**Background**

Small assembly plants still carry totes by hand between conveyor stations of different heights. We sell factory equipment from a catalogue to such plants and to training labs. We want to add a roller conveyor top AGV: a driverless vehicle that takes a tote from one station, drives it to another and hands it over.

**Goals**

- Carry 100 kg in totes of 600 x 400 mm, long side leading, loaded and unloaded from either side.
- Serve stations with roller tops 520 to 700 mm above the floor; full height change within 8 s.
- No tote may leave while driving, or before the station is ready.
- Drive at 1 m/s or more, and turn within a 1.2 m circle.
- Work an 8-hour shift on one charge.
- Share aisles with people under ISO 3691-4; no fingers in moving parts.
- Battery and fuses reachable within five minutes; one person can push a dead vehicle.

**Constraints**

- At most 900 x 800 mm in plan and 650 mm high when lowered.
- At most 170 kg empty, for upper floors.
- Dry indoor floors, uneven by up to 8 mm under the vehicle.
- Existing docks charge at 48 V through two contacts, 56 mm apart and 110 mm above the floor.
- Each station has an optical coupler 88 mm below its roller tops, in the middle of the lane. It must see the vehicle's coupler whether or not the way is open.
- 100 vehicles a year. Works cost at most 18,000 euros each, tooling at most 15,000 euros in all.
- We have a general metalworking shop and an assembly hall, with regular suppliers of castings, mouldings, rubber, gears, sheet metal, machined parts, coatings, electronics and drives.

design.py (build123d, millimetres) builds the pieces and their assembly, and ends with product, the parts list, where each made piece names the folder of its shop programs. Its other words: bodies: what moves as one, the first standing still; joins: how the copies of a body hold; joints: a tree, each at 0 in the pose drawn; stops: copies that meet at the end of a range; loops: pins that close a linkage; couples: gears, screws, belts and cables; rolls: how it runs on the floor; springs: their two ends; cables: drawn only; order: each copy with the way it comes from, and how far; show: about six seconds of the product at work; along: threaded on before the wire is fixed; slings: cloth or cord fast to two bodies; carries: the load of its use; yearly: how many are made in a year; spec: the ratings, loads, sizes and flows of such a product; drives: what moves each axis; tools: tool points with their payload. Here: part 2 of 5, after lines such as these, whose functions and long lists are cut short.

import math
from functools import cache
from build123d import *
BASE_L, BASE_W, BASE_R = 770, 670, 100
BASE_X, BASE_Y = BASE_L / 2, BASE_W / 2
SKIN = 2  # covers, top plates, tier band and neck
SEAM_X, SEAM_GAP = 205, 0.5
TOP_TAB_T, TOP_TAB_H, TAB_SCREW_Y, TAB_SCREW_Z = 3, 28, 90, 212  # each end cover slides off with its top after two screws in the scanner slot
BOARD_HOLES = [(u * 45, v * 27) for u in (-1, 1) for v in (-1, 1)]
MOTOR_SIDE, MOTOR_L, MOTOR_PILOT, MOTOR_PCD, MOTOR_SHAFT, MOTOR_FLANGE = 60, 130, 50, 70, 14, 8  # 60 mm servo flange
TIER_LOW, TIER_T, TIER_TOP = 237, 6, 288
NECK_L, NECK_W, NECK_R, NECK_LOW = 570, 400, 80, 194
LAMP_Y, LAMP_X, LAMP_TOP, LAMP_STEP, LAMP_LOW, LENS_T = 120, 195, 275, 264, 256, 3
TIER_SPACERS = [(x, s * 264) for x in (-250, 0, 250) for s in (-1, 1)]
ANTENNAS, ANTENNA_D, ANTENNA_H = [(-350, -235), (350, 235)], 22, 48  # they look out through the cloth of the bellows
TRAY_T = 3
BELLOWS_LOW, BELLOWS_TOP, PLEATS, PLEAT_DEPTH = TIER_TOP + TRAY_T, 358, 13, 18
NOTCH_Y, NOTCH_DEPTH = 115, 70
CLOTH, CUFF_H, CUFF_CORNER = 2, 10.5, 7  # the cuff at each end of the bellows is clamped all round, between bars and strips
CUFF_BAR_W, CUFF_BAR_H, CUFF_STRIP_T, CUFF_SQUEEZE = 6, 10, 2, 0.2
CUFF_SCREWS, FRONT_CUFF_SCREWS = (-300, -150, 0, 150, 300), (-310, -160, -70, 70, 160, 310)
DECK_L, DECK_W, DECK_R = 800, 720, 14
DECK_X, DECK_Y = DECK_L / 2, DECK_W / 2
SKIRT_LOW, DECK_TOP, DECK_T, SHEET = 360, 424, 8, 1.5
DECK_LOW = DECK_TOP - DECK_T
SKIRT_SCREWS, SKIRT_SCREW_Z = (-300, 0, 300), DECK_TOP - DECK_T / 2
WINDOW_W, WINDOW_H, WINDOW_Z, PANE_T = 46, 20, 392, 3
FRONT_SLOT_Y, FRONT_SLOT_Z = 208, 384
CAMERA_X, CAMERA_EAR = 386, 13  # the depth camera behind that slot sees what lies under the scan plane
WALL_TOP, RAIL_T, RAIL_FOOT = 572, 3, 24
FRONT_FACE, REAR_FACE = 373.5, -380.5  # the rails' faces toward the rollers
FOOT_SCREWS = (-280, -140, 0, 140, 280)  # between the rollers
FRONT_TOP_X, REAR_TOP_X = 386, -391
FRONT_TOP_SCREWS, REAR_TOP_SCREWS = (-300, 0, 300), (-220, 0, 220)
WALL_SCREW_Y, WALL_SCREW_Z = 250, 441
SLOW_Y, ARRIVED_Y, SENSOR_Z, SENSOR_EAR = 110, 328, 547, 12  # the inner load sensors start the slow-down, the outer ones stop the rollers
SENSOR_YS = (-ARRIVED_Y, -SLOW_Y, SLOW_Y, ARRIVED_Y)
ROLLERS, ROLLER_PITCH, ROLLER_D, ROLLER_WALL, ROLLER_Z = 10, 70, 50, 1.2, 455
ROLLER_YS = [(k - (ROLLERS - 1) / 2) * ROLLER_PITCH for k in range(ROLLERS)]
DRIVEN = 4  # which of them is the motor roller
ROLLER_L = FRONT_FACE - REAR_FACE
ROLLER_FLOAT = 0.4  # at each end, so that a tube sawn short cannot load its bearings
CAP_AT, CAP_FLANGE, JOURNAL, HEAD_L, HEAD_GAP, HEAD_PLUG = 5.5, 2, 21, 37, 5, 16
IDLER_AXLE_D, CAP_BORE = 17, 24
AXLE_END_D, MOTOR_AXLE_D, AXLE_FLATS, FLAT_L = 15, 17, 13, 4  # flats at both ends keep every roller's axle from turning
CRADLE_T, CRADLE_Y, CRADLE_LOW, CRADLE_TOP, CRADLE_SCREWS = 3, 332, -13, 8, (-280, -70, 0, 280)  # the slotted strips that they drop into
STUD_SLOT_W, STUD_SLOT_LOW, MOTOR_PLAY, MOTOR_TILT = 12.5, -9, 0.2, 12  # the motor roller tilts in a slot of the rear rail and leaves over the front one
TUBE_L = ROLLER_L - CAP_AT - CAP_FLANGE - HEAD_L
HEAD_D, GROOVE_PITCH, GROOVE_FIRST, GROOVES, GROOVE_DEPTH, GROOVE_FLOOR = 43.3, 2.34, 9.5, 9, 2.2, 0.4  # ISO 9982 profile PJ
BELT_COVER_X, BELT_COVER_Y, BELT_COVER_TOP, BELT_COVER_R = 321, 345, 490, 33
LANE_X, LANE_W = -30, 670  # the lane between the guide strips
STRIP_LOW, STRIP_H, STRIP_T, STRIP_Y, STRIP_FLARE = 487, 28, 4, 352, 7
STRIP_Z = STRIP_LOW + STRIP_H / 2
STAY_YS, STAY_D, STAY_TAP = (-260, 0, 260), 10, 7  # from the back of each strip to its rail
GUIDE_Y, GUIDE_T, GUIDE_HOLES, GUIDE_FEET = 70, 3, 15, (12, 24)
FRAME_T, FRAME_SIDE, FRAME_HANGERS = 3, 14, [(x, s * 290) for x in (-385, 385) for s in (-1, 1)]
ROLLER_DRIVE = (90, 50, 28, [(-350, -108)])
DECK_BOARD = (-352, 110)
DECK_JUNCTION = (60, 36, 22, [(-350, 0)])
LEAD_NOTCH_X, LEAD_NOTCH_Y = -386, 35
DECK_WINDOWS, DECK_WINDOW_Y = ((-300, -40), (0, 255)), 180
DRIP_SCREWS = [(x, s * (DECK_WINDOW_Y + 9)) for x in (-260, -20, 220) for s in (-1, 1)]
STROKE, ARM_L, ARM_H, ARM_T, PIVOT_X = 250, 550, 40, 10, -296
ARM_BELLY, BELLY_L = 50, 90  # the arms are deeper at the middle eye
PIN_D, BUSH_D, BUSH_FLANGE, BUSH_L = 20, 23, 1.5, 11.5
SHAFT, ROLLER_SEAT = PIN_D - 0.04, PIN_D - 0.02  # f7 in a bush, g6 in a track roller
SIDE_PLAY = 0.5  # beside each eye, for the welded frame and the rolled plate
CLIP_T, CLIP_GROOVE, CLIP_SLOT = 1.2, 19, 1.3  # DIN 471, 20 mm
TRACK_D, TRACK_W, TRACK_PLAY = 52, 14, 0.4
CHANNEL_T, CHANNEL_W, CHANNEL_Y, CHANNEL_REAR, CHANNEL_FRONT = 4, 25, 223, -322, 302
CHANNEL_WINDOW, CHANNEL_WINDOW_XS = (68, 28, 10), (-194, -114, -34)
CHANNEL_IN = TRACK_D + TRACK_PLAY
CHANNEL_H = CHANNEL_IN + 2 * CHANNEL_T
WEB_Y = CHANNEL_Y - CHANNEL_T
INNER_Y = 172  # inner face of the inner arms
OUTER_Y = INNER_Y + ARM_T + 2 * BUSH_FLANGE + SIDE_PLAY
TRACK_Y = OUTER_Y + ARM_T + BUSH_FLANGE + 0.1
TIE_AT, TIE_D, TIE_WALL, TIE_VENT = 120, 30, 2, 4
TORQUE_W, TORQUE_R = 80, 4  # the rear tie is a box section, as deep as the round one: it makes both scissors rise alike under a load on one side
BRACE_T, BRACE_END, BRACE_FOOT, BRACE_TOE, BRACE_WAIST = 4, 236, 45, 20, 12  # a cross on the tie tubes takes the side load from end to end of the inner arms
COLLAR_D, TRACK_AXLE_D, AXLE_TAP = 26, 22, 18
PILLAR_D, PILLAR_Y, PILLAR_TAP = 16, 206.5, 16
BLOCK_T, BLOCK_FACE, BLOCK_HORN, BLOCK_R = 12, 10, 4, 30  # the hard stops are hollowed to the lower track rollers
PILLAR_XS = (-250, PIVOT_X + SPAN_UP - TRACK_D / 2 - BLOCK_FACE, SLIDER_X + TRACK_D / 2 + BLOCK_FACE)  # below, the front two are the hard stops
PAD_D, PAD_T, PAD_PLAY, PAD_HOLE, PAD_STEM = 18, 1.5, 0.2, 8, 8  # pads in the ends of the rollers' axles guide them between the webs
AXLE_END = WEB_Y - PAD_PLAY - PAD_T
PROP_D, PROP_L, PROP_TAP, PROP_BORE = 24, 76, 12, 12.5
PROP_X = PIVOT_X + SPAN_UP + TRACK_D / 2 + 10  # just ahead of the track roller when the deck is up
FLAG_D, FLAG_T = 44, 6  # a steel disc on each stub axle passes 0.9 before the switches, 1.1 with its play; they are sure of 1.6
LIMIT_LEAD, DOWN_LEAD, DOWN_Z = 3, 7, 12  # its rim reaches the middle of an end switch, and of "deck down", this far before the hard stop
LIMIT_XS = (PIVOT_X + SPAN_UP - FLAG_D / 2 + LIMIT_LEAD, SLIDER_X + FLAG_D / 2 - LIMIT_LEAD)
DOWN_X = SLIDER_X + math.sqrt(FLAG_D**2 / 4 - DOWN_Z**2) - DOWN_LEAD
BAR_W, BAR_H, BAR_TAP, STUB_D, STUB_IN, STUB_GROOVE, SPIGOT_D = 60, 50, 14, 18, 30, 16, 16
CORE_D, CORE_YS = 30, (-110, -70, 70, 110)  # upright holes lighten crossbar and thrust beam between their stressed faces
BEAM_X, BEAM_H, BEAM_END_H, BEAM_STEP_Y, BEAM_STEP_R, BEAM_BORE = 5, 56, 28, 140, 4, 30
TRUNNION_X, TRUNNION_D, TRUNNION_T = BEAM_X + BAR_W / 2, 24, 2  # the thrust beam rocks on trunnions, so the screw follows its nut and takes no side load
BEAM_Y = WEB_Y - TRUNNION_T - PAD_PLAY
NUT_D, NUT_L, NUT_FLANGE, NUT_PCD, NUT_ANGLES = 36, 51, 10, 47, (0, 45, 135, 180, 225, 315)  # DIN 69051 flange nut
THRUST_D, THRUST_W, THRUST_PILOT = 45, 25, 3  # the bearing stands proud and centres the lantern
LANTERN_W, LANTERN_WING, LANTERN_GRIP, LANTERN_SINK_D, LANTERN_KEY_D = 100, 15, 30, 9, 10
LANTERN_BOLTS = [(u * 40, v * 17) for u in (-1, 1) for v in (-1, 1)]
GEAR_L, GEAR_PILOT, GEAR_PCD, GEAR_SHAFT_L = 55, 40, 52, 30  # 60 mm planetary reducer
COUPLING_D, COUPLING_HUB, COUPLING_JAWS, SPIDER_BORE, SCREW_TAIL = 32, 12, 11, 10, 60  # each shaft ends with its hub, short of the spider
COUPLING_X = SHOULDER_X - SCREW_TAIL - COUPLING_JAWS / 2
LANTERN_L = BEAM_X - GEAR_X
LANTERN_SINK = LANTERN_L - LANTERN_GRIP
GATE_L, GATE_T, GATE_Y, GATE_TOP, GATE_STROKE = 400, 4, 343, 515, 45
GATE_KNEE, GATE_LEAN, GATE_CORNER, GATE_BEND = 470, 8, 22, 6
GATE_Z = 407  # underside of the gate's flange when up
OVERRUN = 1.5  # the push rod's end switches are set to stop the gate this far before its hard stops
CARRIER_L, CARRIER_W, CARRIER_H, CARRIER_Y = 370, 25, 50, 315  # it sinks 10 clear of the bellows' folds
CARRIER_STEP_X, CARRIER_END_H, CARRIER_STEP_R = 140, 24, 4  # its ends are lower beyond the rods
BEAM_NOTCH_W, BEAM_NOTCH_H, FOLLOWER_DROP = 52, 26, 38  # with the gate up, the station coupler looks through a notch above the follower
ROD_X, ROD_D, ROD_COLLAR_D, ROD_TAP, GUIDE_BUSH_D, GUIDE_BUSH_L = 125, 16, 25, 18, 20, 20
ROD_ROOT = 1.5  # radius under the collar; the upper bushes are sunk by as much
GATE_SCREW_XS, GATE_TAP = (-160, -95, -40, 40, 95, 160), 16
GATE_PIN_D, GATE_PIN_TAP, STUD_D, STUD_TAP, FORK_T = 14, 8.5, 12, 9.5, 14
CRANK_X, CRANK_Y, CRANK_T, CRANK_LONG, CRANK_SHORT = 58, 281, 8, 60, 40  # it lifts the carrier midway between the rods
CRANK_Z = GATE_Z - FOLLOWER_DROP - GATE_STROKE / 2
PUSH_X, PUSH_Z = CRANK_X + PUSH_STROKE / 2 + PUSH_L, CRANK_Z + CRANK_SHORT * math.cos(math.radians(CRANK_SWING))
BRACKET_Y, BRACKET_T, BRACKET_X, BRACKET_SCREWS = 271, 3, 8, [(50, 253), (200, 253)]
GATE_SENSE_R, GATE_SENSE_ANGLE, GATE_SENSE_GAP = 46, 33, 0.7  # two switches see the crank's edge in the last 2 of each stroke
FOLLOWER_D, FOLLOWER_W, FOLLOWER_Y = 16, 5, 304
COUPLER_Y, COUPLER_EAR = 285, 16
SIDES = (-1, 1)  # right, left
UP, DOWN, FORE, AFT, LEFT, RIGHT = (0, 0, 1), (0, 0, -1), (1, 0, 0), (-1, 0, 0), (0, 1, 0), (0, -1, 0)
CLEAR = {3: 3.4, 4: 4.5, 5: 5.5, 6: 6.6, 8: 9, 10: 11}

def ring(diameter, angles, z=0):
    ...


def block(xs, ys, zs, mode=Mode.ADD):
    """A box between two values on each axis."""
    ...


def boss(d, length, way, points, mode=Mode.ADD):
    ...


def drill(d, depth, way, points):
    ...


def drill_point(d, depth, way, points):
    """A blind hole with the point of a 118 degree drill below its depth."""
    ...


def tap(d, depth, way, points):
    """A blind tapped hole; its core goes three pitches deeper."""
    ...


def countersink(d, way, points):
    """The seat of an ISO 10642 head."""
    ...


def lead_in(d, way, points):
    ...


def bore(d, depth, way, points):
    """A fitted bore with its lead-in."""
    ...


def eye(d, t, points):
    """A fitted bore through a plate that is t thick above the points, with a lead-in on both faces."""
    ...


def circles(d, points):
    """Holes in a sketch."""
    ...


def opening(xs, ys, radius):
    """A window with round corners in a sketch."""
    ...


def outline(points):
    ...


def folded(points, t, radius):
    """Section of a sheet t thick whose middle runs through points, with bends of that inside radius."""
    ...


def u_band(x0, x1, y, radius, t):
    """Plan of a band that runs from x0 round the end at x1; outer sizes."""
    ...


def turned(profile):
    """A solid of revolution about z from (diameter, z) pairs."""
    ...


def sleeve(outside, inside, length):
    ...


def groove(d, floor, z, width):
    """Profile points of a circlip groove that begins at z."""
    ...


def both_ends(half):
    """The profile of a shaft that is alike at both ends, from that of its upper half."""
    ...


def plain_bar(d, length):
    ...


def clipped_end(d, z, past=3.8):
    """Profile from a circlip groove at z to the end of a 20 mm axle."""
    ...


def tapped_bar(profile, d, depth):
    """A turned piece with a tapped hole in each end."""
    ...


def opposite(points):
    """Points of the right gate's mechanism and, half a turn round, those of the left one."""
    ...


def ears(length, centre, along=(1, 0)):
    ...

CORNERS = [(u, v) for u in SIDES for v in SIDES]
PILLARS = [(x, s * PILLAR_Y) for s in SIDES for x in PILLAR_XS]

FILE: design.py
def make_neck_half():
    with BuildPart() as neck:
        with BuildSketch(Plane.XY.offset(NECK_LOW)):
            add(u_band(0, NECK_L / 2, NECK_W / 2, NECK_R, SKIN))
        extrude(amount=TIER_LOW - NECK_LOW)
        drill(5.4, SKIN, AFT, [(NECK_L / 2, s * TAB_SCREW_Y, TAB_SCREW_Z) for s in SIDES])  # for M4 clinch nuts
    return neck.part


LAMP_Z = (LAMP_TOP + LAMP_LOW) / 2


def corner_strip(inset, t, height, past):
    """A strip that lies inset behind the tier's outside and runs past both ends of the lamp window."""
    x, y = BASE_X - inset - t / 2, BASE_Y - inset - t / 2
    with BuildPart() as strip:
        with BuildSketch():
            add(folded([(LAMP_X - past, y), (x, y), (x, LAMP_Y - past)], t, BASE_R - inset - t))
        extrude(amount=height / 2, both=True)
    return strip.part


def make_lamp_lens():
    return corner_strip(SKIN, LENS_T, LAMP_TOP - LAMP_LOW + 8, 8)


CUFF_X, CUFF_Y = DECK_X - 2, DECK_Y - 2
SIDE_CUFF_L, REAR_CUFF_L = (2 * (half - CLOTH - CUFF_CORNER) for half in (CUFF_X, CUFF_Y))
FRONT_CUFF_HOLES = [(y, 0, -NOTCH_DEPTH * (abs(y) < NOTCH_Y)) for y in FRONT_CUFF_SCREWS]


def bellows_plan(inset, corner):
    """Plan of the bellows with its front recess, drawn in by inset."""
    x, y, notch = CUFF_X - inset, CUFF_Y - inset, NOTCH_Y + inset
    half = [(x - NOTCH_DEPTH, notch), (x - CUFF_STRIP_T, notch), (x, notch + CUFF_STRIP_T), (x, y - corner), (x - corner, y), (corner - x, y), (-x, y - corner)]
    return outline(half + [(a, -b) for a, b in reversed(half)])


def make_bellows_tray():
    with BuildPart() as tray:
        with BuildSketch():
            RectangleRounded(DECK_L - 4, DECK_W - 4, DECK_R - 2)
            opening((CHANNEL_REAR - 6, CHANNEL_FRONT + 4), (-CHANNEL_Y - 18, CHANNEL_Y + 18), 8)
            opening((BASE_X, DECK_X + 5), (CUFF_STRIP_T - NOTCH_Y, NOTCH_Y - CUFF_STRIP_T), 3)  # flush with the band under the recess
            circles(CLEAR[5], TIER_SPACERS)
            circles(16.2, ANTENNAS)
        extrude(amount=TRAY_T)
    return tray.part


# Bars and strips have their origin in the face that lies on the cuff; z points out of the bellows.
def cuff_flat(length, t, hole):
    with BuildPart() as flat:
        with BuildSketch():
            Rectangle(length, CUFF_BAR_H)
            circles(hole, [(x, 0) for x in CUFF_SCREWS])
        extrude(amount=t)
    return flat.part


def make_bellows_bar():
    return cuff_flat(SIDE_CUFF_L, -CUFF_BAR_W, 3)


def make_rear_cuff_bar():
    return cuff_flat(REAR_CUFF_L, -CUFF_BAR_W, 3)


def make_front_cuff_bar():  # it follows the recess
    a, end, w = NOTCH_Y + CLOTH, REAR_CUFF_L / 2, CUFF_BAR_W
    face = [(a, -NOTCH_DEPTH), (a, -CUFF_STRIP_T), (a + CUFF_STRIP_T, 0), (end, 0)]
    half = face + [(end, -w), (a + w, -w), (a + w, -NOTCH_DEPTH - w)]
    with BuildPart() as bar:
        with BuildSketch(Plane.XZ):
            add(outline(half + [(-x, z) for x, z in reversed(half)]))
        extrude(amount=CUFF_BAR_H / 2, both=True)
        drill(3, CUFF_BAR_W, DOWN, FRONT_CUFF_HOLES)
    return bar.part


def make_side_cuff_strip():
    return cuff_flat(SIDE_CUFF_L, CUFF_STRIP_T, CLEAR[3])


def make_rear_cuff_strip():
    return cuff_flat(REAR_CUFF_L, CUFF_STRIP_T, CLEAR[3])


def make_front_cuff_strip():
    a, z = NOTCH_Y - CUFF_STRIP_T / 2, CUFF_STRIP_T / 2
    half = [(a, z - NOTCH_DEPTH), (a, z), (REAR_CUFF_L / 2, z)]
    with BuildPart() as strip:
        with BuildSketch(Plane.XZ):
            add(folded([(-x, b) for x, b in reversed(half)] + half, CUFF_STRIP_T, CUFF_STRIP_T))
        extrude(amount=CUFF_BAR_H / 2, both=True)
        drill(CLEAR[3], CUFF_STRIP_T, UP, FRONT_CUFF_HOLES)
    return strip.part


def make_bellows_frame():  # it also roofs the front recess, so that no hand gets into the lift
    with BuildPart() as frame:
        with BuildSketch():
            RectangleRounded(DECK_L - 4, DECK_W - 4, DECK_R - 2)
            add(bellows_plan(PLEAT_DEPTH + 2, 2), mode=Mode.SUBTRACT)
            opening((LANE_X - GATE_L / 2 - 8, LANE_X + GATE_L / 2 + 8), (FRAME_SIDE - CUFF_Y, CUFF_Y - FRAME_SIDE), 4)  # room for the lowered gates
            circles(CLEAR[3], FRAME_HANGERS)
        extrude(amount=FRAME_T)
        countersink(3, UP, [(x, y, 0) for x, y in FRAME_HANGERS])
    return frame.part


# ================================================================ scissor lift
def make_lift_channel():  # origin at the pivot's height on the outside of the web; the flanges point to -y
    y, z = -CHANNEL_T / 2, (CHANNEL_H - CHANNEL_T) / 2
    with BuildPart() as channel:
        with BuildSketch(Plane.YZ.offset(CHANNEL_REAR)):
            add(folded([(-CHANNEL_W, -z), (y, -z), (y, z), (-CHANNEL_W, z)], CHANNEL_T, CHANNEL_T))
        extrude(amount=CHANNEL_FRONT - CHANNEL_REAR)
        with BuildSketch(Plane.XZ), Locations(*[(x, 0) for x in CHANNEL_WINDOW_XS]):
            RectangleRounded(*CHANNEL_WINDOW)
        extrude(amount=CHANNEL_T, mode=Mode.SUBTRACT)
        bore(SPIGOT_D, CHANNEL_T, LEFT, [(x, -CHANNEL_T, 0) for x in (PIVOT_X, TRUNNION_X)])
        drill(PROP_BORE, CHANNEL_T, RIGHT, [(PROP_X, 0, 0)])
        drill(8, CHANNEL_T, RIGHT, [(x, 0, 0) for x in LIMIT_XS] + [(DOWN_X, 0, DOWN_Z)])  # M8 x 1
        drill(CLEAR[6], CHANNEL_H, UP, [(x, PILLAR_Y - CHANNEL_Y, -CHANNEL_H / 2) for x in PILLAR_XS])
    return channel.part


def scissor_arm(front_eye):
    with BuildPart() as arm:
        with BuildSketch():
            SlotCenterToCenter(ARM_L, ARM_H)
            half = [(-BELLY_L, ARM_H / 2), (-BUSH_D / 2, ARM_BELLY / 2), (BUSH_D / 2, ARM_BELLY / 2), (BELLY_L, ARM_H / 2)]
            add(outline(half + [(x, -y) for x, y in reversed(half)]))
        extrude(amount=ARM_T)
        eye(BUSH_D, ARM_T, [(-ARM_L / 2, 0, 0), (0, 0, 0)])
        eye(front_eye, ARM_T, [(ARM_L / 2, 0, 0)])
    return arm.part


def make_outer_arm():  # its front eye sits on the track axle
    return scissor_arm(PIN_D)


def make_inner_arm():
    return scissor_arm(BUSH_D)


def make_tie_tube():
    with BuildPart() as tube:
        with BuildSketch():
            Circle(TIE_D / 2)
            Circle(TIE_D / 2 - TIE_WALL, mode=Mode.SUBTRACT)
        extrude(amount=INNER_Y, both=True)
        drill(TIE_VENT, TIE_D / 2, FORE, [(0, 0, 0)])  # vent for welding
    return tube.part


def make_torque_tube():
    with BuildPart() as tube:
        with BuildSketch():
            RectangleRounded(TORQUE_W, TIE_D, TORQUE_R)
            offset(amount=-TIE_WALL, mode=Mode.SUBTRACT)
        extrude(amount=INNER_Y, both=True)
        drill(TIE_VENT, TIE_D / 2, LEFT, [(0, 0, 0)])  # vent for welding
    return tube.part


def make_scissor_brace():
    quarter = [(BRACE_END, INNER_Y - BRACE_TOE), (BRACE_END, INNER_Y), (BRACE_END - BRACE_FOOT, INNER_Y)]
    half = [(BRACE_WAIST, 0), *quarter, (0, BRACE_WAIST), *[(-x, y) for x, y in reversed(quarter)]]
    with BuildPart() as brace:
        with BuildSketch() as flat:
            add(outline(half + [(-x, -y) for x, y in half]))
            fillet(flat.vertices().sort_by_distance((0, 0))[:4], BRACE_WAIST)
        extrude(amount=BRACE_T)
    return brace.part


INNER_CLIP, MIDDLE_CLIP = OUTER_Y - BUSH_FLANGE, OUTER_Y + ARM_T + SIDE_PLAY
OUTER_CLIP, TRACK_CLIP = MIDDLE_CLIP + BUSH_FLANGE, TRACK_Y + TRACK_W + 0.05
SPIGOT_END = CHANNEL_Y - 0.3


def pivot_axle(clip):
    return both_ends([*groove(SHAFT, CLIP_GROOVE, clip, CLIP_SLOT), (SHAFT, WEB_Y - 0.5), (SHAFT - 1, WEB_Y), (SPIGOT_D - 0.04, WEB_Y),
                      (SPIGOT_D - 0.04, SPIGOT_END - 0.5), (SPIGOT_D - 1.04, SPIGOT_END), (0, SPIGOT_END)])


LOWER_AXLE, UPPER_AXLE = pivot_axle(OUTER_CLIP), pivot_axle(INNER_CLIP)
MIDDLE_AXLE = both_ends(clipped_end(SHAFT, MIDDLE_CLIP))
ROLLER_END = clipped_end(ROLLER_SEAT, TRACK_CLIP, AXLE_END - TRACK_CLIP)
TRACK_AXLE = both_ends([(TRACK_AXLE_D, OUTER_Y), (ROLLER_SEAT, OUTER_Y), *ROLLER_END])
STUB_Y = INNER_Y - 1  # end of the crossbar
STUB_SEAT, STUB_SCREW_Y = STUB_D - 0.02, STUB_Y - STUB_IN / 2


def make_lower_axle():
    return tapped_bar(LOWER_AXLE, 8, AXLE_TAP)


def make_upper_axle():
    return tapped_bar(UPPER_AXLE, 8, AXLE_TAP)


def make_middle_axle():
    return turned(MIDDLE_AXLE)


AXLE_PAD = [(0, -PAD_STEM), (PAD_HOLE - 1.1, -PAD_STEM), (PAD_HOLE - 0.1, 0.5 - PAD_STEM), (PAD_HOLE - 0.1, 0), (PAD_D, 0), (PAD_D, PAD_T - 0.5), (PAD_D - 1, PAD_T), (0, PAD_T)]


def make_axle_pad():
    return turned(AXLE_PAD)


SWITCH_FLAG = [(PIN_D + 1, 0), (FLAG_D - 1, 0), (FLAG_D, 0.5), (FLAG_D, FLAG_T), (PIN_D, FLAG_T), (PIN_D, 0.5)]


def make_switch_flag():  # z = 0 lies on the circlip
    return turned(SWITCH_FLAG)


def make_track_axle():
    with BuildPart() as axle:
        add(turned(TRACK_AXLE))
        for s in SIDES:
            drill_point(PAD_HOLE, PAD_STEM + 1, (0, 0, -s), [(0, 0, s * AXLE_END)])
    return axle.part


STUB_AXLE = [(d, z - STUB_Y) for d, z in [
    (0, STUB_Y - STUB_IN), (STUB_D - 1, STUB_Y - STUB_IN), (STUB_SEAT, STUB_Y - STUB_IN + 0.5), *groove(STUB_SEAT, STUB_GROOVE, STUB_SCREW_Y - 3, 6),
    (STUB_SEAT, STUB_Y), (SHAFT, STUB_Y), (SHAFT, INNER_CLIP), (COLLAR_D, INNER_CLIP), (COLLAR_D, TRACK_Y), (ROLLER_SEAT, TRACK_Y), *ROLLER_END]]


def make_stub_axle():
    with BuildPart() as axle:
        add(turned(STUB_AXLE))
        drill_point(PAD_HOLE, PAD_STEM + 1, DOWN, [(0, 0, AXLE_END - STUB_Y)])
    return axle.part


TRUNNION = [(0, -STUB_IN), (STUB_D - 1.04, -STUB_IN), (STUB_D - 0.04, 0.5 - STUB_IN), (STUB_D - 0.04, -TRUNNION_T), (TRUNNION_D, -TRUNNION_T), (TRUNNION_D, 0),
            *[(d, z - WEB_Y) for d, z in LOWER_AXLE[-4:]]]


def make_trunnion():  # z = 0 lies on the channel's web; greased
    with BuildPart() as pin:
        add(turned(TRUNNION))
        tap(8, AXLE_TAP, DOWN, [(0, 0, SPIGOT_END - WEB_Y)])
    return pin.part


PILLAR = plain_bar(PILLAR_D, CHANNEL_IN)


def make_lower_pillar():
    with BuildPart() as pillar:
        add(turned(PILLAR))
        Cylinder(CLEAR[6] / 2, CHANNEL_IN, mode=Mode.SUBTRACT)
    return pillar.part


def make_stop_block():  # origin on its screw; the track roller comes from -x
    with BuildPart() as stop:
        with BuildSketch():
            with Locations((-BLOCK_HORN / 2, 0)):
                Rectangle(2 * BLOCK_FACE + BLOCK_HORN, CHANNEL_IN)
            circles(2 * BLOCK_R, [(-BLOCK_FACE - BLOCK_R, 0)])
        extrude(amount=BLOCK_T / 2, both=True)
        drill(CLEAR[6], CHANNEL_IN, LEFT, [(0, -CHANNEL_IN / 2, 0)])
    return stop.part


def make_upper_pillar():
    return tapped_bar(PILLAR, 6, PILLAR_TAP)


# The bars of the screw drive are drawn with the screw along z and their length along x.
NUT_HOLES = ring(NUT_PCD, NUT_ANGLES)
GEAR_HOLES, MOTOR_HOLES = (ring(d, range(45, 360, 90)) for d in (GEAR_PCD, MOTOR_PCD))


def make_crossbar():
    with BuildPart() as bar:
        Box(2 * STUB_Y, BAR_H, BAR_W)
        bore(NUT_D, BAR_W, DOWN, [(0, 0, BAR_W / 2)])
        tap(6, BAR_TAP, DOWN, [(x, y, BAR_W / 2) for x, y, _ in NUT_HOLES])
        drill(CORE_D, BAR_H, RIGHT, [(y, BAR_H / 2, 0) for y in CORE_YS])
        for s in SIDES:
            drill_point(STUB_D, STUB_IN + 2, (-s, 0, 0), [(s * STUB_Y, 0, 0)])
            lead_in(STUB_D, (-s, 0, 0), [(s * STUB_Y, 0, 0)])
            drill(5, BAR_H / 2, RIGHT, [(s * STUB_SCREW_Y, BAR_H / 2, 0)])
    return bar.part


def make_thrust_beam():
    with BuildPart() as beam:
        with BuildSketch():
            Rectangle(2 * BEAM_Y, BEAM_END_H)
            Rectangle(2 * BEAM_STEP_Y, BEAM_H)
            circles(BEAM_BORE, [(0, 0)])
        extrude(amount=BAR_W)
        fillet([e for e in beam.edges().filter_by(Axis.Z) if abs(abs(e.center().X) - BEAM_STEP_Y) + abs(abs(e.center().Y) - BEAM_END_H / 2) < 0.01], BEAM_STEP_R)
        bore(THRUST_D, THRUST_W - THRUST_PILOT, UP, [(0, 0, 0)])
        tap(6, BAR_TAP, UP, [(x, y, 0) for x, y in LANTERN_BOLTS])
        drill(CORE_D, BEAM_H, RIGHT, [(y, BEAM_H / 2, BAR_W / 2) for y in CORE_YS])
        for s in SIDES:
            drill_point(STUB_D, STUB_IN, (-s, 0, 0), [(s * BEAM_Y, 0, TRUNNION_X - BEAM_X)])
            lead_in(STUB_D, (-s, 0, 0), [(s * BEAM_Y, 0, TRUNNION_X - BEAM_X)])
    return beam.part


def make_lantern():  # z = 0 is the face on the thrust beam
    with BuildPart() as lantern:
        block((-LANTERN_W / 2, LANTERN_W / 2), (-BEAM_H / 2, BEAM_H / 2), (-LANTERN_WING, 0))
        block((-MOTOR_SIDE / 2, MOTOR_SIDE / 2), (-BEAM_H / 2, BEAM_H / 2), (-LANTERN_L, 0))
        bore(GEAR_PILOT, LANTERN_L, UP, [(0, 0, -LANTERN_L)])
        bore(THRUST_D, THRUST_PILOT, DOWN, [(0, 0, 0)])
        drill(CLEAR[6], LANTERN_WING, DOWN, [(x, y, 0) for x, y in LANTERN_BOLTS])
        drill(CLEAR[5], LANTERN_L, DOWN, GEAR_HOLES)
        drill(LANTERN_SINK_D, LANTERN_SINK, DOWN, GEAR_HOLES)
        drill(LANTERN_KEY_D, BEAM_H / 2, LEFT, [(0, 0, COUPLING_X - BEAM_X + s * (COUPLING_JAWS + COUPLING_HUB) / 2) for s in SIDES])  # key holes for the coupling's clamp screws
    return lantern.part


SERVICE_PROP = [(0, 0), (PROP_D, 0), (PROP_D, PROP_L - 0.5), (PROP_D - 1, PROP_L), (0, PROP_L)]


def make_service_prop():
    """A boss outside each lower channel. With the deck up, its screw is run home from outside, through the band, and
    then stands across the track before the roller. Run back against the band, it is parked and cannot drop out."""
    with BuildPart() as prop:
        add(turned(SERVICE_PROP))
        drill(12, PROP_TAP, UP, [(0, 0, 0)])
        drill(PROP_BORE, PROP_L - PROP_TAP, DOWN, [(0, 0, PROP_L)])
    return prop.part


# ================================================================ deck (origin on the floor, under the robot's middle)
ENDS = {1: FRONT_FACE, -1: REAR_FACE}
RAIL_SCREWS = [(face - e * (RAIL_FOOT - 9), y) for e, face in ENDS.items() for y in FOOT_SCREWS]
GUIDE_SCREWS = [(LANE_X + e * (LANE_W / 2 - x), s * GUIDE_Y) for e in ENDS for s in SIDES for x in GUIDE_FEET]
GATE_RODS = opposite([(-ROD_X, CARRIER_Y), (ROD_X, CARRIER_Y)])
COUPLER_SCREWS = opposite([(-COUPLER_EAR, COUPLER_Y), (COUPLER_EAR, COUPLER_Y)])
DECK_BOARD_HOLES = [(DECK_BOARD[0] + y, DECK_BOARD[1] + x) for x, y in BOARD_HOLES]
ROLLER_DRIVE_SCREWS = ears(ROLLER_DRIVE[0], ROLLER_DRIVE[3][0], (0, 1))
JUNCTION_SCREWS = ears(DECK_JUNCTION[0], DECK_JUNCTION[3][0], (0, 1))
CAMERA_SCREWS = [(CAMERA_X, FRONT_SLOT_Y + s * CAMERA_EAR) for s in SIDES]
EDGE_SCREWS = [((a, s * (DECK_Y - SHEET), SKIRT_SCREW_Z), (0, s, 0)) for s in SIDES for a in SKIRT_SCREWS]
EDGE_SCREWS += [((e * (DECK_X - SHEET), a, SKIRT_SCREW_Z), (e, 0, 0)) for e in ENDS for a in SKIRT_SCREWS]
RAIL_TOP = WALL_TOP - SHEET


def deck_plan(inset):
    with BuildSketch() as plan:
        Rectangle(DECK_L - 2 * inset, DECK_W - 2 * inset)
        fillet(plan.vertices().group_by(Axis.X)[-1], DECK_R - inset)
    return plan.sketch

def make_deck_plate():
    with BuildPart() as plate:
        with BuildSketch(Plane.XY.offset(DECK_LOW)):
            add(deck_plan(SHEET))
            for xs in DECK_WINDOWS:
                opening(xs, (-DECK_WINDOW_Y, DECK_WINDOW_Y), 25)
            for s in SIDES:
                opening((-DECK_X - 5, LEAD_NOTCH_X), (s * LEAD_NOTCH_Y - 7, s * LEAD_NOTCH_Y + 7), 4)  # cable way
                opening((LANE_X - GATE_L / 2 - 2, LANE_X + GATE_L / 2 + 2), (s * (GATE_Y - 3), s * (GATE_Y + GATE_T + 2)), 2)
            circles(CLEAR[6], PILLARS)
            circles(CLEAR[8], GATE_RODS)
            circles(CLEAR[4], COUPLER_SCREWS + CAMERA_SCREWS)
            circles(5, RAIL_SCREWS + opposite(BRACKET_SCREWS))
            circles(4, GUIDE_SCREWS + ROLLER_DRIVE_SCREWS + JUNCTION_SCREWS + DRIP_SCREWS)
            circles(3, FRAME_HANGERS + DECK_BOARD_HOLES)
        extrude(amount=DECK_T)
        for point, way in EDGE_SCREWS:
            tap(3, 5.5, tuple(-v for v in way), [point])
    return plate.part


def make_drip_sheet():  # keeps what falls between the rollers out of the lift
    rear, front = DECK_WINDOWS[0][0] - 10, DECK_WINDOWS[1][1] + 10
    with BuildPart() as sheet:
        with BuildSketch(Plane.XY.offset(DECK_TOP)):
            with Locations(((rear + front) / 2, 0)):
                RectangleRounded(front - rear, 2 * (DECK_WINDOW_Y + 17), 10)
            circles(CLEAR[4], DRIP_SCREWS)
        extrude(amount=SHEET)
    return sheet.part


def make_deck_skirt():
    with BuildPart() as skirt:
        with BuildSketch(Plane.XY.offset(SKIRT_LOW)):
            add(u_band(-DECK_X, DECK_X, DECK_Y, DECK_R, SHEET))
        extrude(amount=DECK_TOP - SKIRT_LOW)
        with BuildSketch(Plane.XZ):  # windows of the station couplers
            with Locations((LANE_X, WINDOW_Z)):
                RectangleRounded(WINDOW_W, WINDOW_H, 2)
        extrude(amount=DECK_Y, both=True, mode=Mode.SUBTRACT)
        with BuildSketch(Plane.YZ.offset(DECK_X)):
            with Locations((FRONT_SLOT_Y, FRONT_SLOT_Z)):
                SlotOverall(38, 18, rotation=90)
        extrude(amount=-SHEET, mode=Mode.SUBTRACT)
        for point, way in EDGE_SCREWS[:9]:
            drill(CLEAR[3], SHEET, way, [point])
    return skirt.part


def make_skirt_pane():  # dark, and clear to infrared; it keeps fingers from the gate
    with BuildPart() as pane:
        with BuildSketch():
            RectangleRounded(WINDOW_W + 12, WINDOW_H + 12, 3)
        extrude(amount=PANE_T)
    return pane.part


def make_rear_skirt():
    with BuildPart() as skirt:
        block((-DECK_X, SHEET - DECK_X), (SHEET + 0.2 - DECK_Y, DECK_Y - SHEET - 0.2), (SKIRT_LOW, DECK_TOP))
        drill(CLEAR[3], SHEET, AFT, [point for point, _ in EDGE_SCREWS[9:]])
    return skirt.part


def roller_rail(e, lip):
    """The wall that carries one end of the rollers: a foot toward them, and a lip outward under its cover."""
    face, y, foot_y = ENDS[e], DECK_Y - SHEET - 0.2, FOOT_SCREWS[-1] + 20
    x, low, top = face + e * RAIL_T / 2, DECK_TOP + RAIL_T / 2, RAIL_TOP - RAIL_T / 2
    with BuildPart() as rail:
        with BuildSketch(Plane.XZ):
            add(folded([(face - e * RAIL_FOOT, low), (x, low), (x, top), (face + e * lip, top)], RAIL_T, RAIL_T))
        extrude(amount=y, both=True)
        for s in SIDES:  # beyond the foot the wall comes straight down; a relief lies between
            block((face - e * RAIL_FOOT, face + e * RAIL_T), (s * foot_y, s * y), (DECK_TOP, DECK_TOP + 8), Mode.SUBTRACT)
            block((face, face + e * RAIL_T), (s * (foot_y + RAIL_T), s * y), (DECK_TOP, DECK_TOP + 8))
        drill(CLEAR[5], RAIL_T, UP, [(a, b, DECK_TOP) for a, b in RAIL_SCREWS if a * e > 0])
        drill(CLEAR[8], RAIL_T, (e, 0, 0), [(face, b, ROLLER_Z) for b in ROLLER_YS])
        drill(CLEAR[4], RAIL_T, (e, 0, 0), [(face, b, STRIP_Z) for b in STAY_YS] + [(face, b, ROLLER_Z) for b in CRADLE_SCREWS])
        drill(3, RAIL_T, (e, 0, 0), [(face, s * WALL_SCREW_Y, WALL_SCREW_Z) for s in SIDES])
    return rail.part


def make_front_rail():
    with BuildPart() as rail:
        add(roller_rail(1, 21))
        for s in SIDES:  # the lip clears the cover's round corners
            block((FRONT_FACE + 12, DECK_X), (s * (DECK_Y - DECK_R), s * DECK_Y), (RAIL_TOP - RAIL_T, RAIL_TOP), Mode.SUBTRACT)
        drill(3, RAIL_T, DOWN, [(FRONT_TOP_X, y, RAIL_TOP) for y in FRONT_TOP_SCREWS])
    return rail.part


SENSOR_SCREWS = [(REAR_TOP_X - 0.5, y + s * SENSOR_EAR, RAIL_TOP) for y in SENSOR_YS for s in SIDES]


def make_rear_rail():
    with BuildPart() as rail:
        add(roller_rail(-1, 16.5))
        for s in SIDES:  # the guide posts stand in the foot
            block((REAR_FACE + 9, REAR_FACE + RAIL_FOOT), (s * GUIDE_Y - 10, s * GUIDE_Y + 10), (DECK_TOP, DECK_TOP + RAIL_T), Mode.SUBTRACT)
        with BuildSketch(Plane.YZ.offset(REAR_FACE)):
            with Locations(*[(y, SENSOR_Z) for y in SENSOR_YS]):
                SlotOverall(30, 11)
            with Locations((ROLLER_YS[DRIVEN], ROLLER_Z + (ROLLER_D / 2 + STUD_SLOT_LOW) / 2)):
                SlotOverall(ROLLER_D / 2 - STUD_SLOT_LOW, STUD_SLOT_W, rotation=90)
        extrude(amount=-RAIL_T, mode=Mode.SUBTRACT)
        drill(3, RAIL_T, DOWN, [(REAR_TOP_X, y, RAIL_TOP) for y in REAR_TOP_SCREWS])
        drill(CLEAR[3], RAIL_T, DOWN, SENSOR_SCREWS)
        countersink(3, DOWN, SENSOR_SCREWS)
    return rail.part


def make_axle_cradle():  # x runs across the robot, y up from the rollers' axes
    w = AXLE_FLATS / 2 + 0.1
    with BuildPart() as cradle:
        with BuildSketch():
            with Locations((0, CRADLE_LOW)):
                Rectangle(2 * CRADLE_Y, CRADLE_TOP - CRADLE_LOW, align=(Align.CENTER, Align.MIN))
            for k, y in enumerate(ROLLER_YS):
                floor = -(MOTOR_AXLE_D if k == DRIVEN else AXLE_END_D) / 2 - 0.1
                half = [(w - 2, floor), (w, floor + 2), (w, CRADLE_TOP - 1.5), (w + 1.5, CRADLE_TOP)]  # with a lead-in
                add(outline([(y + a, b) for a, b in half] + [(y - a, b) for a, b in reversed(half)]), mode=Mode.SUBTRACT)
            circles(4, [(y, 0) for y in CRADLE_SCREWS])
        extrude(amount=CRADLE_T)
    return cradle.part


def make_front_wall():
    with BuildPart() as wall:
        with BuildSketch(Plane.XY.offset(DECK_TOP + SEAM_GAP)):
            add(u_band(FRONT_FACE, DECK_X, DECK_Y, DECK_R, SHEET))
        extrude(amount=RAIL_TOP - DECK_TOP - SEAM_GAP)
        drill(CLEAR[3], SHEET, AFT, [(DECK_X, s * WALL_SCREW_Y, WALL_SCREW_Z) for s in SIDES])
    return wall.part


def make_wall_cap():
    with BuildPart() as cap:
        with BuildSketch(Plane.XY.offset(RAIL_TOP)):
            add(deck_plan(0))
            split(bisect_by=Plane.YZ.offset(FRONT_FACE))
            circles(CLEAR[3], [(FRONT_TOP_X, y) for y in FRONT_TOP_SCREWS])
        extrude(amount=SHEET)
    return cap.part


def make_rear_wall():
    x, bend = SHEET / 2 - DECK_X, 2 * SHEET
    with BuildPart() as wall:
        with BuildSketch(Plane.XY.offset(DECK_TOP + SEAM_GAP)):  # back and both ends
            add(folded([(REAR_FACE, SHEET / 2 - DECK_Y), (x, SHEET / 2 - DECK_Y), (x, DECK_Y - SHEET / 2), (REAR_FACE, DECK_Y - SHEET / 2)], SHEET, SHEET))
        extrude(amount=WALL_TOP - bend - DECK_TOP - SEAM_GAP)
        with BuildSketch(Plane.XZ):  # top
            add(folded([(x, WALL_TOP - 20), (x, WALL_TOP - SHEET / 2), (REAR_FACE, WALL_TOP - SHEET / 2)], SHEET, SHEET))
        extrude(amount=DECK_Y - bend, both=True)
        for s in SIDES:  # the ends rise to close the corners
            block((bend + 0.5 - DECK_X, REAR_FACE), (s * (DECK_Y - SHEET), s * DECK_Y), (WALL_TOP - bend, WALL_TOP))
            block((-DECK_X, bend - DECK_X), (s * (DECK_Y - bend - 1), s * DECK_Y), (WALL_TOP - bend - 1, WALL_TOP), Mode.SUBTRACT)
        drill(CLEAR[3], SHEET, DOWN, [(REAR_TOP_X, y, WALL_TOP) for y in REAR_TOP_SCREWS])
        drill(CLEAR[3], SHEET, FORE, [(-DECK_X, s * WALL_SCREW_Y, WALL_SCREW_Z) for s in SIDES])
    return wall.part


def make_belt_cover():
    y, z, tab = BELT_COVER_Y - SHEET / 2, BELT_COVER_TOP - SHEET / 2, STAY_YS[-1] + 30
    with BuildPart() as cover:
        with BuildSketch(Plane.YZ.offset(BELT_COVER_X)):
            add(folded([(-y, DECK_TOP), (-y, z), (y, z), (y, DECK_TOP)], SHEET, BELT_COVER_R - SHEET))
        extrude(amount=FRONT_FACE - SEAM_GAP - BELT_COVER_X)
        block((FRONT_FACE - 5, FRONT_FACE), (-tab - 2, tab + 2), (z - SHEET, z + SHEET), Mode.SUBTRACT)
        with BuildSketch(Plane.XZ):  # flange, clamped between the front rail and the stays
            add(folded([(FRONT_FACE - 10, z), (FRONT_FACE - SHEET / 2, z), (FRONT_FACE - SHEET / 2, STRIP_Z + 7)], SHEET, SHEET))
        extrude(amount=tab, both=True)
        drill(CLEAR[5], SHEET, AFT, [(FRONT_FACE, b, STRIP_Z) for b in STAY_YS])
    return cover.part


def make_finger_guard():  # closes the belt cover between the rollers
    y, top = BELT_COVER_Y - SHEET, BELT_COVER_TOP - SHEET
    with BuildPart() as guard:
        with BuildSketch(Plane.YZ.offset(BELT_COVER_X)) as comb:
            add(outline([(-y, DECK_TOP), (y, DECK_TOP), (y, top), (-y, top)]))
            fillet(comb.vertices().group_by(Axis.Y)[-1], BELT_COVER_R - SHEET)
            with Locations(*[(b, DECK_TOP) for b in ROLLER_YS]):
                SlotCenterToCenter(2 * (ROLLER_Z - DECK_TOP), ROLLER_D + 4, rotation=90, mode=Mode.SUBTRACT)
        extrude(amount=SHEET)
    return guard.part


def make_guide_strip():  # x = 0 is the face that guides the load; the ends lead it in
    x, knee = STRIP_T / 2, STRIP_Y - 45
    with BuildPart() as strip:
        with BuildSketch():
            add(folded([(x + STRIP_FLARE, -STRIP_Y), (x, -knee), (x, knee), (x + STRIP_FLARE, STRIP_Y)], STRIP_T, STRIP_T))
        extrude(amount=STRIP_H / 2, both=True)
        fillet([e for e in strip.edges() if abs(e.center().Y) > STRIP_Y - 1 and e.length < 2 * STRIP_T], 2)
        drill(3, STRIP_T, FORE, [(0, u * GUIDE_Y + v * GUIDE_HOLES, 0) for u, v in CORNERS])
    return strip.part


STAY_LS = {1: FRONT_FACE - SHEET - LANE_X - LANE_W / 2 - STRIP_T, -1: LANE_X - LANE_W / 2 - STRIP_T - REAR_FACE}
STAYS = {e: [(0, 0), (STAY_D - 1, 0), (STAY_D, 0.5), (STAY_D, length - 0.5), (STAY_D - 1, length), (0, length)] for e, length in STAY_LS.items()}


def stay(e):
    with BuildPart() as bar:
        add(turned(STAYS[e]))
        tap(4, STAY_TAP, DOWN, [(0, 0, STAY_LS[e])])
    return bar.part


def make_front_stay():
    return stay(1)


def make_rear_stay():
    return stay(-1)


def make_guide_post():  # origin on the deck plate, under the face of its strip
    x, neck, top = STRIP_T + GUIDE_T / 2, STRIP_LOW - DECK_TOP, STRIP_LOW + STRIP_H - 2 - DECK_TOP
    with BuildPart() as post:
        with BuildSketch(Plane.XZ):
            add(folded([(-GUIDE_FEET[1] - 7, GUIDE_T / 2), (x, GUIDE_T / 2), (x, top)], GUIDE_T, GUIDE_T + 1))
        extrude(amount=8, both=True)
        with BuildSketch(Plane.YZ.offset(STRIP_T)) as head:  # it rises between two rollers and spreads above them
            half = [(8, 20), (8, neck), (GUIDE_HOLES + 10, neck), (GUIDE_HOLES + 10, top)]
            add(outline(half + [(-y, z) for y, z in reversed(half)]))
            fillet([v for v in head.vertices().group_by(Axis.Y)[1] if abs(v.X) < 9], 14)
        extrude(amount=GUIDE_T)
        drill(CLEAR[3], GUIDE_T, FORE, [(STRIP_T, s * GUIDE_HOLES, STRIP_Z - DECK_TOP) for s in SIDES])
        drill(CLEAR[4], GUIDE_T, UP, [(-a, 0, 0) for a in GUIDE_FEET])
    return post.part


# ================================================================ rollers (z runs forward from the rear rail)
TUBE_BORE = ROLLER_D - 2 * ROLLER_WALL
PLUG_D, BEARING_D, BEARING_W = TUBE_BORE + 0.08, 32, 9  # bearing 6002
BEARING_SEAT = BEARING_D - 0.08
SWAGE_L, SWAGE_IN = 4, 1.6  # each end of the tube is rolled into a groove of its plug


def swaged(d, end, way):
    """Profile points from an end of the tube to where its diameter is d again."""
    return [(d - SWAGE_IN, end), (d - SWAGE_IN, end + way * SWAGE_L / 2), (d, end + way * SWAGE_L)]


AXLE_SHOULDER = ROLLER_L / 2 - JOURNAL - ROLLER_FLOAT
IDLER_AXLE = both_ends([(IDLER_AXLE_D, AXLE_SHOULDER), (AXLE_END_D, AXLE_SHOULDER), (AXLE_END_D, ROLLER_L / 2 - 0.5), (AXLE_END_D - 1, ROLLER_L / 2), (0, ROLLER_L / 2)])
CAP_L = JOURNAL - CAP_AT
IDLER_CAP = [(CAP_BORE, 0), (ROLLER_D - 2, 0), (ROLLER_D, 1), (ROLLER_D, CAP_FLANGE), *swaged(PLUG_D, CAP_FLANGE, 1), (PLUG_D, CAP_L - 1), (PLUG_D - 1.2, CAP_L),
             (BEARING_D + 1, CAP_L), (BEARING_SEAT, CAP_L - 0.5), (BEARING_SEAT, CAP_L - BEARING_W), (CAP_BORE, CAP_L - BEARING_W)]
GROOVE_ZS = [GROOVE_FIRST + k * GROOVE_PITCH for k in range(GROOVES)]  # from the front rail
GROOVE_TOP = GROOVE_FLOOR + 2 * GROOVE_DEPTH * math.tan(math.radians(20))
RIBS = [point for z in GROOVE_ZS for point in ((HEAD_D, z - GROOVE_TOP / 2), (HEAD_D - 2 * GROOVE_DEPTH, z - GROOVE_FLOOR / 2),
                                               (HEAD_D - 2 * GROOVE_DEPTH, z + GROOVE_FLOOR / 2), (HEAD_D, z + GROOVE_TOP / 2))]
HEAD_NOSE = [(HEAD_D - 1, HEAD_GAP), (HEAD_D, HEAD_GAP + 0.5), *RIBS, (HEAD_D, HEAD_L - 5), (ROLLER_D - 2, HEAD_L - 5), (ROLLER_D, HEAD_L - 4), (ROLLER_D, HEAD_L)]
HEAD_END = HEAD_L + HEAD_PLUG
BELT_HEAD = [(CAP_BORE, HEAD_GAP), *HEAD_NOSE, *swaged(PLUG_D, HEAD_L, 1), (PLUG_D, HEAD_END - 1), (PLUG_D - 1.2, HEAD_END), (BEARING_D + 1, HEAD_END),
             (BEARING_D + 1, JOURNAL + 0.5), (BEARING_SEAT, JOURNAL), (BEARING_SEAT, JOURNAL - BEARING_W), (CAP_BORE, JOURNAL - BEARING_W)]


def make_idler_tube():
    outside, inside = (swaged(d, 0, 1) + swaged(d, TUBE_L, -1)[::-1] for d in (ROLLER_D, TUBE_BORE))
    return turned(outside + inside[::-1])


def axle_flats(rear, front):
    """Cuts two flats on each end of an axle that reaches from rear to front."""
    for s in SIDES:
        for zs in ((rear, rear + FLAT_L), (front - FLAT_L, front)):
            block((s * AXLE_FLATS / 2, s * AXLE_FLATS), (-AXLE_FLATS, AXLE_FLATS), zs, Mode.SUBTRACT)


def make_idler_axle():
    with BuildPart() as axle:
        add(tapped_bar(IDLER_AXLE, 8, AXLE_TAP))
        axle_flats(-ROLLER_L / 2, ROLLER_L / 2)
    return axle.part


def make_idler_cap():
    return turned(IDLER_CAP)


def make_belt_head():  # z runs aft from the front rail
    return turned(BELT_HEAD)


# ================================================================ load gates (drawn as the right one, x from the gate's middle)
def make_gate():  # origin under the flange, in the inner face
    y, knee, top = -GATE_T / 2, GATE_KNEE - GATE_Z, GATE_TOP - GATE_Z
    inset = GATE_Y - CARRIER_Y
    with BuildPart() as gate:
        with BuildSketch(Plane.YZ):
            add(folded([(inset + 9, GATE_T / 2), (y, GATE_T / 2), (y, knee), (y - (top - knee) * math.tan(math.radians(GATE_LEAN)), top)], GATE_T, GATE_BEND))
        extrude(amount=GATE_L / 2, both=True)
        fillet([e for e in gate.edges() if e.center().Z > top - 1 and e.length < 2 * GATE_T], GATE_CORNER)
        with BuildSketch(Plane.XZ):  # the station coupler looks through here when the gate is down
            with Locations((0, WINDOW_Z + GATE_STROKE - GATE_Z)):
                RectangleRounded(WINDOW_W + 8, WINDOW_H, 4)
        extrude(amount=2 * GATE_T, both=True, mode=Mode.SUBTRACT)
        with BuildSketch():  # notches for the guide rods
            with Locations(*[(s * ROD_X, inset + 10) for s in SIDES]):
                SlotCenterToCenter(20, ROD_COLLAR_D + 2, rotation=90)
        extrude(amount=GATE_T, mode=Mode.SUBTRACT)
        drill(CLEAR[6], GATE_T, UP, [(x, inset, 0) for x in GATE_SCREW_XS])
    return gate.part


def make_gate_pane():  # dark, and clear to infrared; no finger can enter the window as it sinks into the deck
    with BuildPart() as pane:
        with BuildSketch():
            RectangleRounded(WINDOW_W + 7.8, WINDOW_H - 0.2, 4)
        extrude(amount=PANE_T)
    return pane.part


SLOT_Z, SLOT_L, SLOT_W, SLOT_DEPTH = CARRIER_H / 2 - FOLLOWER_DROP, 32, FOLLOWER_D + 0.1, 10


def make_gate_carrier():
    top = CARRIER_H / 2
    with BuildPart() as carrier:
        Box(CARRIER_L, CARRIER_W, CARRIER_H)
        block((-BEAM_NOTCH_W / 2, BEAM_NOTCH_W / 2), (-CARRIER_W, CARRIER_W), (top - BEAM_NOTCH_H, top), Mode.SUBTRACT)
        with BuildSketch(Plane.XZ):
            with Locations(*[(s * (CARRIER_STEP_X + CARRIER_H), top - CARRIER_END_H - CARRIER_H) for s in SIDES]):
                RectangleRounded(2 * CARRIER_H, 2 * CARRIER_H, CARRIER_STEP_R)
        extrude(amount=CARRIER_W, both=True, mode=Mode.SUBTRACT)
        eye(GUIDE_BUSH_D, CARRIER_H, [(s * ROD_X, 0, -top) for s in SIDES])
        tap(6, GATE_TAP, DOWN, [(x, 0, top) for x in GATE_SCREW_XS])
        with BuildSketch(Plane.XZ.offset(-CARRIER_W / 2)):
            with Locations((0, SLOT_Z)):
                SlotOverall(SLOT_L, SLOT_W)
        extrude(amount=SLOT_DEPTH, mode=Mode.SUBTRACT)
    return carrier.part


ROD_COLLAR = DECK_LOW - GATE_Z - OVERRUN
ROD_L = ROD_COLLAR + CARRIER_H + GATE_STROKE + 2 * OVERRUN
GATE_ROD = [(0, 0), (ROD_COLLAR_D - 1, 0), (ROD_COLLAR_D, 0.5), (ROD_COLLAR_D, ROD_COLLAR), (ROD_D - 0.05, ROD_COLLAR), (ROD_D - 0.05, ROD_L - 0.5), (ROD_D - 1.05, ROD_L), (0, ROD_L)]


def make_gate_rod():
    with BuildPart() as rod:
        add(tapped_bar(GATE_ROD, 8, ROD_TAP))
        shoulder = rod.faces().filter_by(Plane.XY).filter_by_position(Axis.Z, ROD_COLLAR - 0.1, ROD_COLLAR + 0.1)[0]
        fillet(shoulder.inner_wires()[0].edges(), ROD_ROOT)
    return rod.part


def make_bell_crank():
    with BuildPart() as crank:
        with BuildSketch() as flat:
            SlotCenterPoint((-CRANK_LONG / 2, 0), (0, 0), 20)
            SlotCenterPoint((0, CRANK_SHORT / 2), (0, 0), 16)
            fillet(flat.vertices().sort_by_distance((-8, 10))[0], 10)
        extrude(amount=CRANK_T)
        drill(CLEAR[5], CRANK_T, UP, [(-CRANK_LONG, 0, 0)])
        eye(10, CRANK_T, [(0, 0, 0)])  # for a plain bush
        eye(5, CRANK_T, [(0, CRANK_SHORT, 0)])
    return crank.part


PIN_SHOULDER = CRANK_Y - BRACKET_Y
PIN_CLIP = PIN_SHOULDER + CRANK_T + 0.4
GATE_PIN = [(0, 0), (GATE_PIN_D - 1, 0), (GATE_PIN_D, 0.5), (GATE_PIN_D, PIN_SHOULDER), (7.95, PIN_SHOULDER), *groove(7.95, 6, PIN_CLIP, 0.75), (7.95, PIN_CLIP + 2), (6.95, PIN_CLIP + 2.5), (0, PIN_CLIP + 2.5)]
STUD_SEAT = FOLLOWER_Y - CRANK_Y
STUD_CLIP = STUD_SEAT + FOLLOWER_W + 0.05
FOLLOWER_STUD = [(0, CRANK_T), (STUD_D - 1, CRANK_T), (STUD_D, CRANK_T + 0.5), (STUD_D, STUD_SEAT - 3), (7, STUD_SEAT - 0.5), (7, STUD_SEAT), (5, STUD_SEAT),
                 *groove(5, 4, STUD_CLIP, 0.75), (5, STUD_CLIP + 1.7), (4.4, STUD_CLIP + 2), (0, STUD_CLIP + 2)]


def make_gate_pin():
    with BuildPart() as pin:
        add(turned(GATE_PIN))
        tap(5, GATE_PIN_TAP, UP, [(0, 0, 0)])
    return pin.part


def make_follower_stud():
    with BuildPart() as stud:
        add(turned(FOLLOWER_STUD))
        tap(5, STUD_TAP, UP, [(0, 0, CRANK_T)])
    return stud.part


GATE_SENSES = [(CRANK_X + x, CRANK_Z + z) for x, z, _ in ring(2 * GATE_SENSE_R, (180 - GATE_SENSE_ANGLE, 180 + GATE_SENSE_ANGLE))]  # up, down
GATE_REACH = CRANK_Y - BRACKET_Y + BRACKET_T - GATE_SENSE_GAP


def make_gate_bracket():  # origin under the deck plate, in the face toward the gate
    y, low, waist, end = BRACKET_T / 2, GATE_SENSES[1][1] - 10 - DECK_LOW, PUSH_Z - 14 - DECK_LOW, PUSH_X + 14
    with BuildPart() as bracket:
        with BuildSketch(Plane.YZ.offset(BRACKET_X)):
            add(folded([(y, low), (y, -y), (28, -y)], BRACKET_T, BRACKET_T))
        extrude(amount=end - BRACKET_X)
        with BuildSketch(Plane.XZ):
            add(outline([(CRANK_X - 10, low), (end, low), (end, waist), (CRANK_X + 50, waist)]))
        extrude(amount=-BRACKET_T, mode=Mode.SUBTRACT)
        drill(8, BRACKET_T, LEFT, [(x, 0, z - DECK_LOW) for x, z in GATE_SENSES])  # M8 x 1
        drill(CLEAR[5], BRACKET_T, LEFT, [(CRANK_X, 0, CRANK_Z - DECK_LOW), (PUSH_X, 0, PUSH_Z - DECK_LOW)])
        drill(CLEAR[5], BRACKET_T, DOWN, [(x, BRACKET_Y - b, 0) for x, b in BRACKET_SCREWS])
    return bracket.part


# ================================================================ standard parts
def headed(d, length, head, key):
    """A screw whose head has that profile and a hexagon socket."""
    top = head[-1][1]
    with BuildPart() as screw:
        add(turned([(0, -length), (0.8 * d, -length), (d, 0.1 * d - length), *head]))
        with BuildSketch(Plane.XY.offset(top)):
            RegularPolygon(key / 2, 6, major_radius=False)
        extrude(amount=-0.4 * d, mode=Mode.SUBTRACT)
    return screw.part


@cache
def cap_screw(d, length):  # ISO 4762
    head, key = {3: (5.5, 2.5), 4: (7, 3), 5: (8.5, 4), 6: (10, 5), 8: (13, 6), 12: (18, 10)}[d]
    return headed(d, length, [(d, 0), (head, 0), (head, d), (0, d)], key)


@cache
def button_screw(d, length):  # ISO 7380
    head, key = {3: (5.7, 2), 4: (7.6, 2.5), 5: (9.5, 3), 6: (10.5, 4), 8: (14, 5)}[d]
    return headed(d, length, [(d, 0), (head, 0), (0.9 * head, 0.22 * d), (0.5 * head, 0.55 * d), (0, 0.55 * d)], key)


def sunk_screw(d, length):  # ISO 10642
    return headed(d, length, [(d, -0.62 * d), (2.24 * d, 0), (0, 0)], 2)


def tapping_screw():
    return headed(2.9, 13, [(2.9, 0), (5.5, 0), (5.5, 1.4), (3.6, 2.4), (0, 2.4)], 2)


def hexagon(flats, height, bore):
    with BuildPart() as nut:
        with BuildSketch():
            RegularPolygon(flats / 2, 6, major_radius=False)
            Circle(bore / 2, mode=Mode.SUBTRACT)
        extrude(amount=height)
    return nut.part


def standoff(d, length, stud):
    """Male-female hexagon standoff; the stud points to -z."""
    with BuildPart() as spacer:
        with BuildSketch():
            RegularPolygon({3: 5.5, 4: 7, 5: 8}[d] / 2, 6, major_radius=False)
        extrude(amount=length)
        boss(d, stud, DOWN, [(0, 0, 0)])
        drill(d, min(length - 1, 10), DOWN, [(0, 0, length)])
    return spacer.part


def lock_nut():  # ISO 7040 M8
    with BuildPart() as nut:
        add(hexagon(13, 6.8, 8))
        add(turned([(8, 6.8), (12.2, 6.8), (10.4, 9.2), (8, 9.2)]))
    return nut.part


def set_screw(d, length):  # ISO 4026
    return headed(d, length, [(d, 0), (0, 0)], d / 2)


def clinch_nut(d, shank, body):
    return turned([(d, -0.9), (shank, -0.9), (shank, 0), (body, 0), (body, 2), (d, 2)])


def grommet():  # for an 8 mm hole in a panel that stands on z = 0
    return turned([(4, -1.5), (11, -1.5), (11, 0), (8, 0), (8, SKIN), (11, SKIN), (11, SKIN + 1.5), (4, SKIN + 1.5)])


def circlip(floor, t, lug, back, hole, wide, gap):  # DIN 471
    inner, hole_x = floor / 2, gap / 2 + wide / 2
    with BuildPart() as clip:
        with BuildSketch() as flat:
            with Locations((0, 0.2 * back)):
                Circle(inner + 0.8 * back)
            with Locations(*[(s * hole_x, -0.6 * inner) for s in SIDES]):
                Rectangle(wide, inner + lug, align=(Align.CENTER, Align.MAX))
            Circle(inner + lug, mode=Mode.INTERSECT)
            Circle(inner, mode=Mode.SUBTRACT)
            Rectangle(gap, inner + 2 * lug, align=(Align.CENTER, Align.MAX), mode=Mode.SUBTRACT)
            fillet(flat.vertices(), 0.15 * back)
            circles(hole, [(s * hole_x, -math.sqrt((inner + lug - hole) ** 2 - hole_x**2)) for s in SIDES])
        extrude(amount=t)
    return clip.part


def make_axle_circlip():
    return circlip(CLIP_GROOVE, CLIP_T, 4, 2.6, 2, 4, 3.6)


def e_clip(floor, outside, t, gap):  # DIN 6799
    with BuildPart() as clip:
        add(sleeve(outside, floor, t))
        block((-gap / 2, gap / 2), (-outside, 0), (0, t), Mode.SUBTRACT)
    return clip.part


def flanged_bush():  # the flange stands on z = 0
    return turned([(PIN_D, BUSH_FLANGE - BUSH_L), (BUSH_D - 0.6, BUSH_FLANGE - BUSH_L), (BUSH_D, BUSH_FLANGE - BUSH_L + 0.8), (BUSH_D, 0), (30, 0), (30, BUSH_FLANGE), (PIN_D, BUSH_FLANGE)])


def whole_bearing(outside, bore, width):
    """A sealed bearing in one piece, its seals sunk between the rings."""
    a, b = bore + 0.3 * (outside - bore), bore + 0.7 * (outside - bore)
    return turned([(bore, 0), (a, 0), (a, 0.4), (b, 0.4), (b, 0), (outside, 0), (outside, width), (b, width), (b, width - 0.4), (a, width - 0.4), (a, width), (bore, width)])


def inner_ring(outside, bore, width):
    return sleeve(bore + 0.32 * (outside - bore), bore, width)


def outer_ring(outside, bore, width):
    a, b = bore + 0.32 * (outside - bore) + 0.1, bore + 0.7 * (outside - bore)
    return turned([(a, 0.3), (b, 0.3), (b, 0), (outside, 0), (outside, width), (b, width), (b, width - 0.3), (a, width - 0.3)])


def clevis_pin():
    return turned([(0, -1.5), (8, -1.5), (8, 0), (4.95, 0), *groove(4.95, 4, FORK_T + 0.1, 0.75), (4.95, FORK_T + 2), (0, FORK_T + 2)])
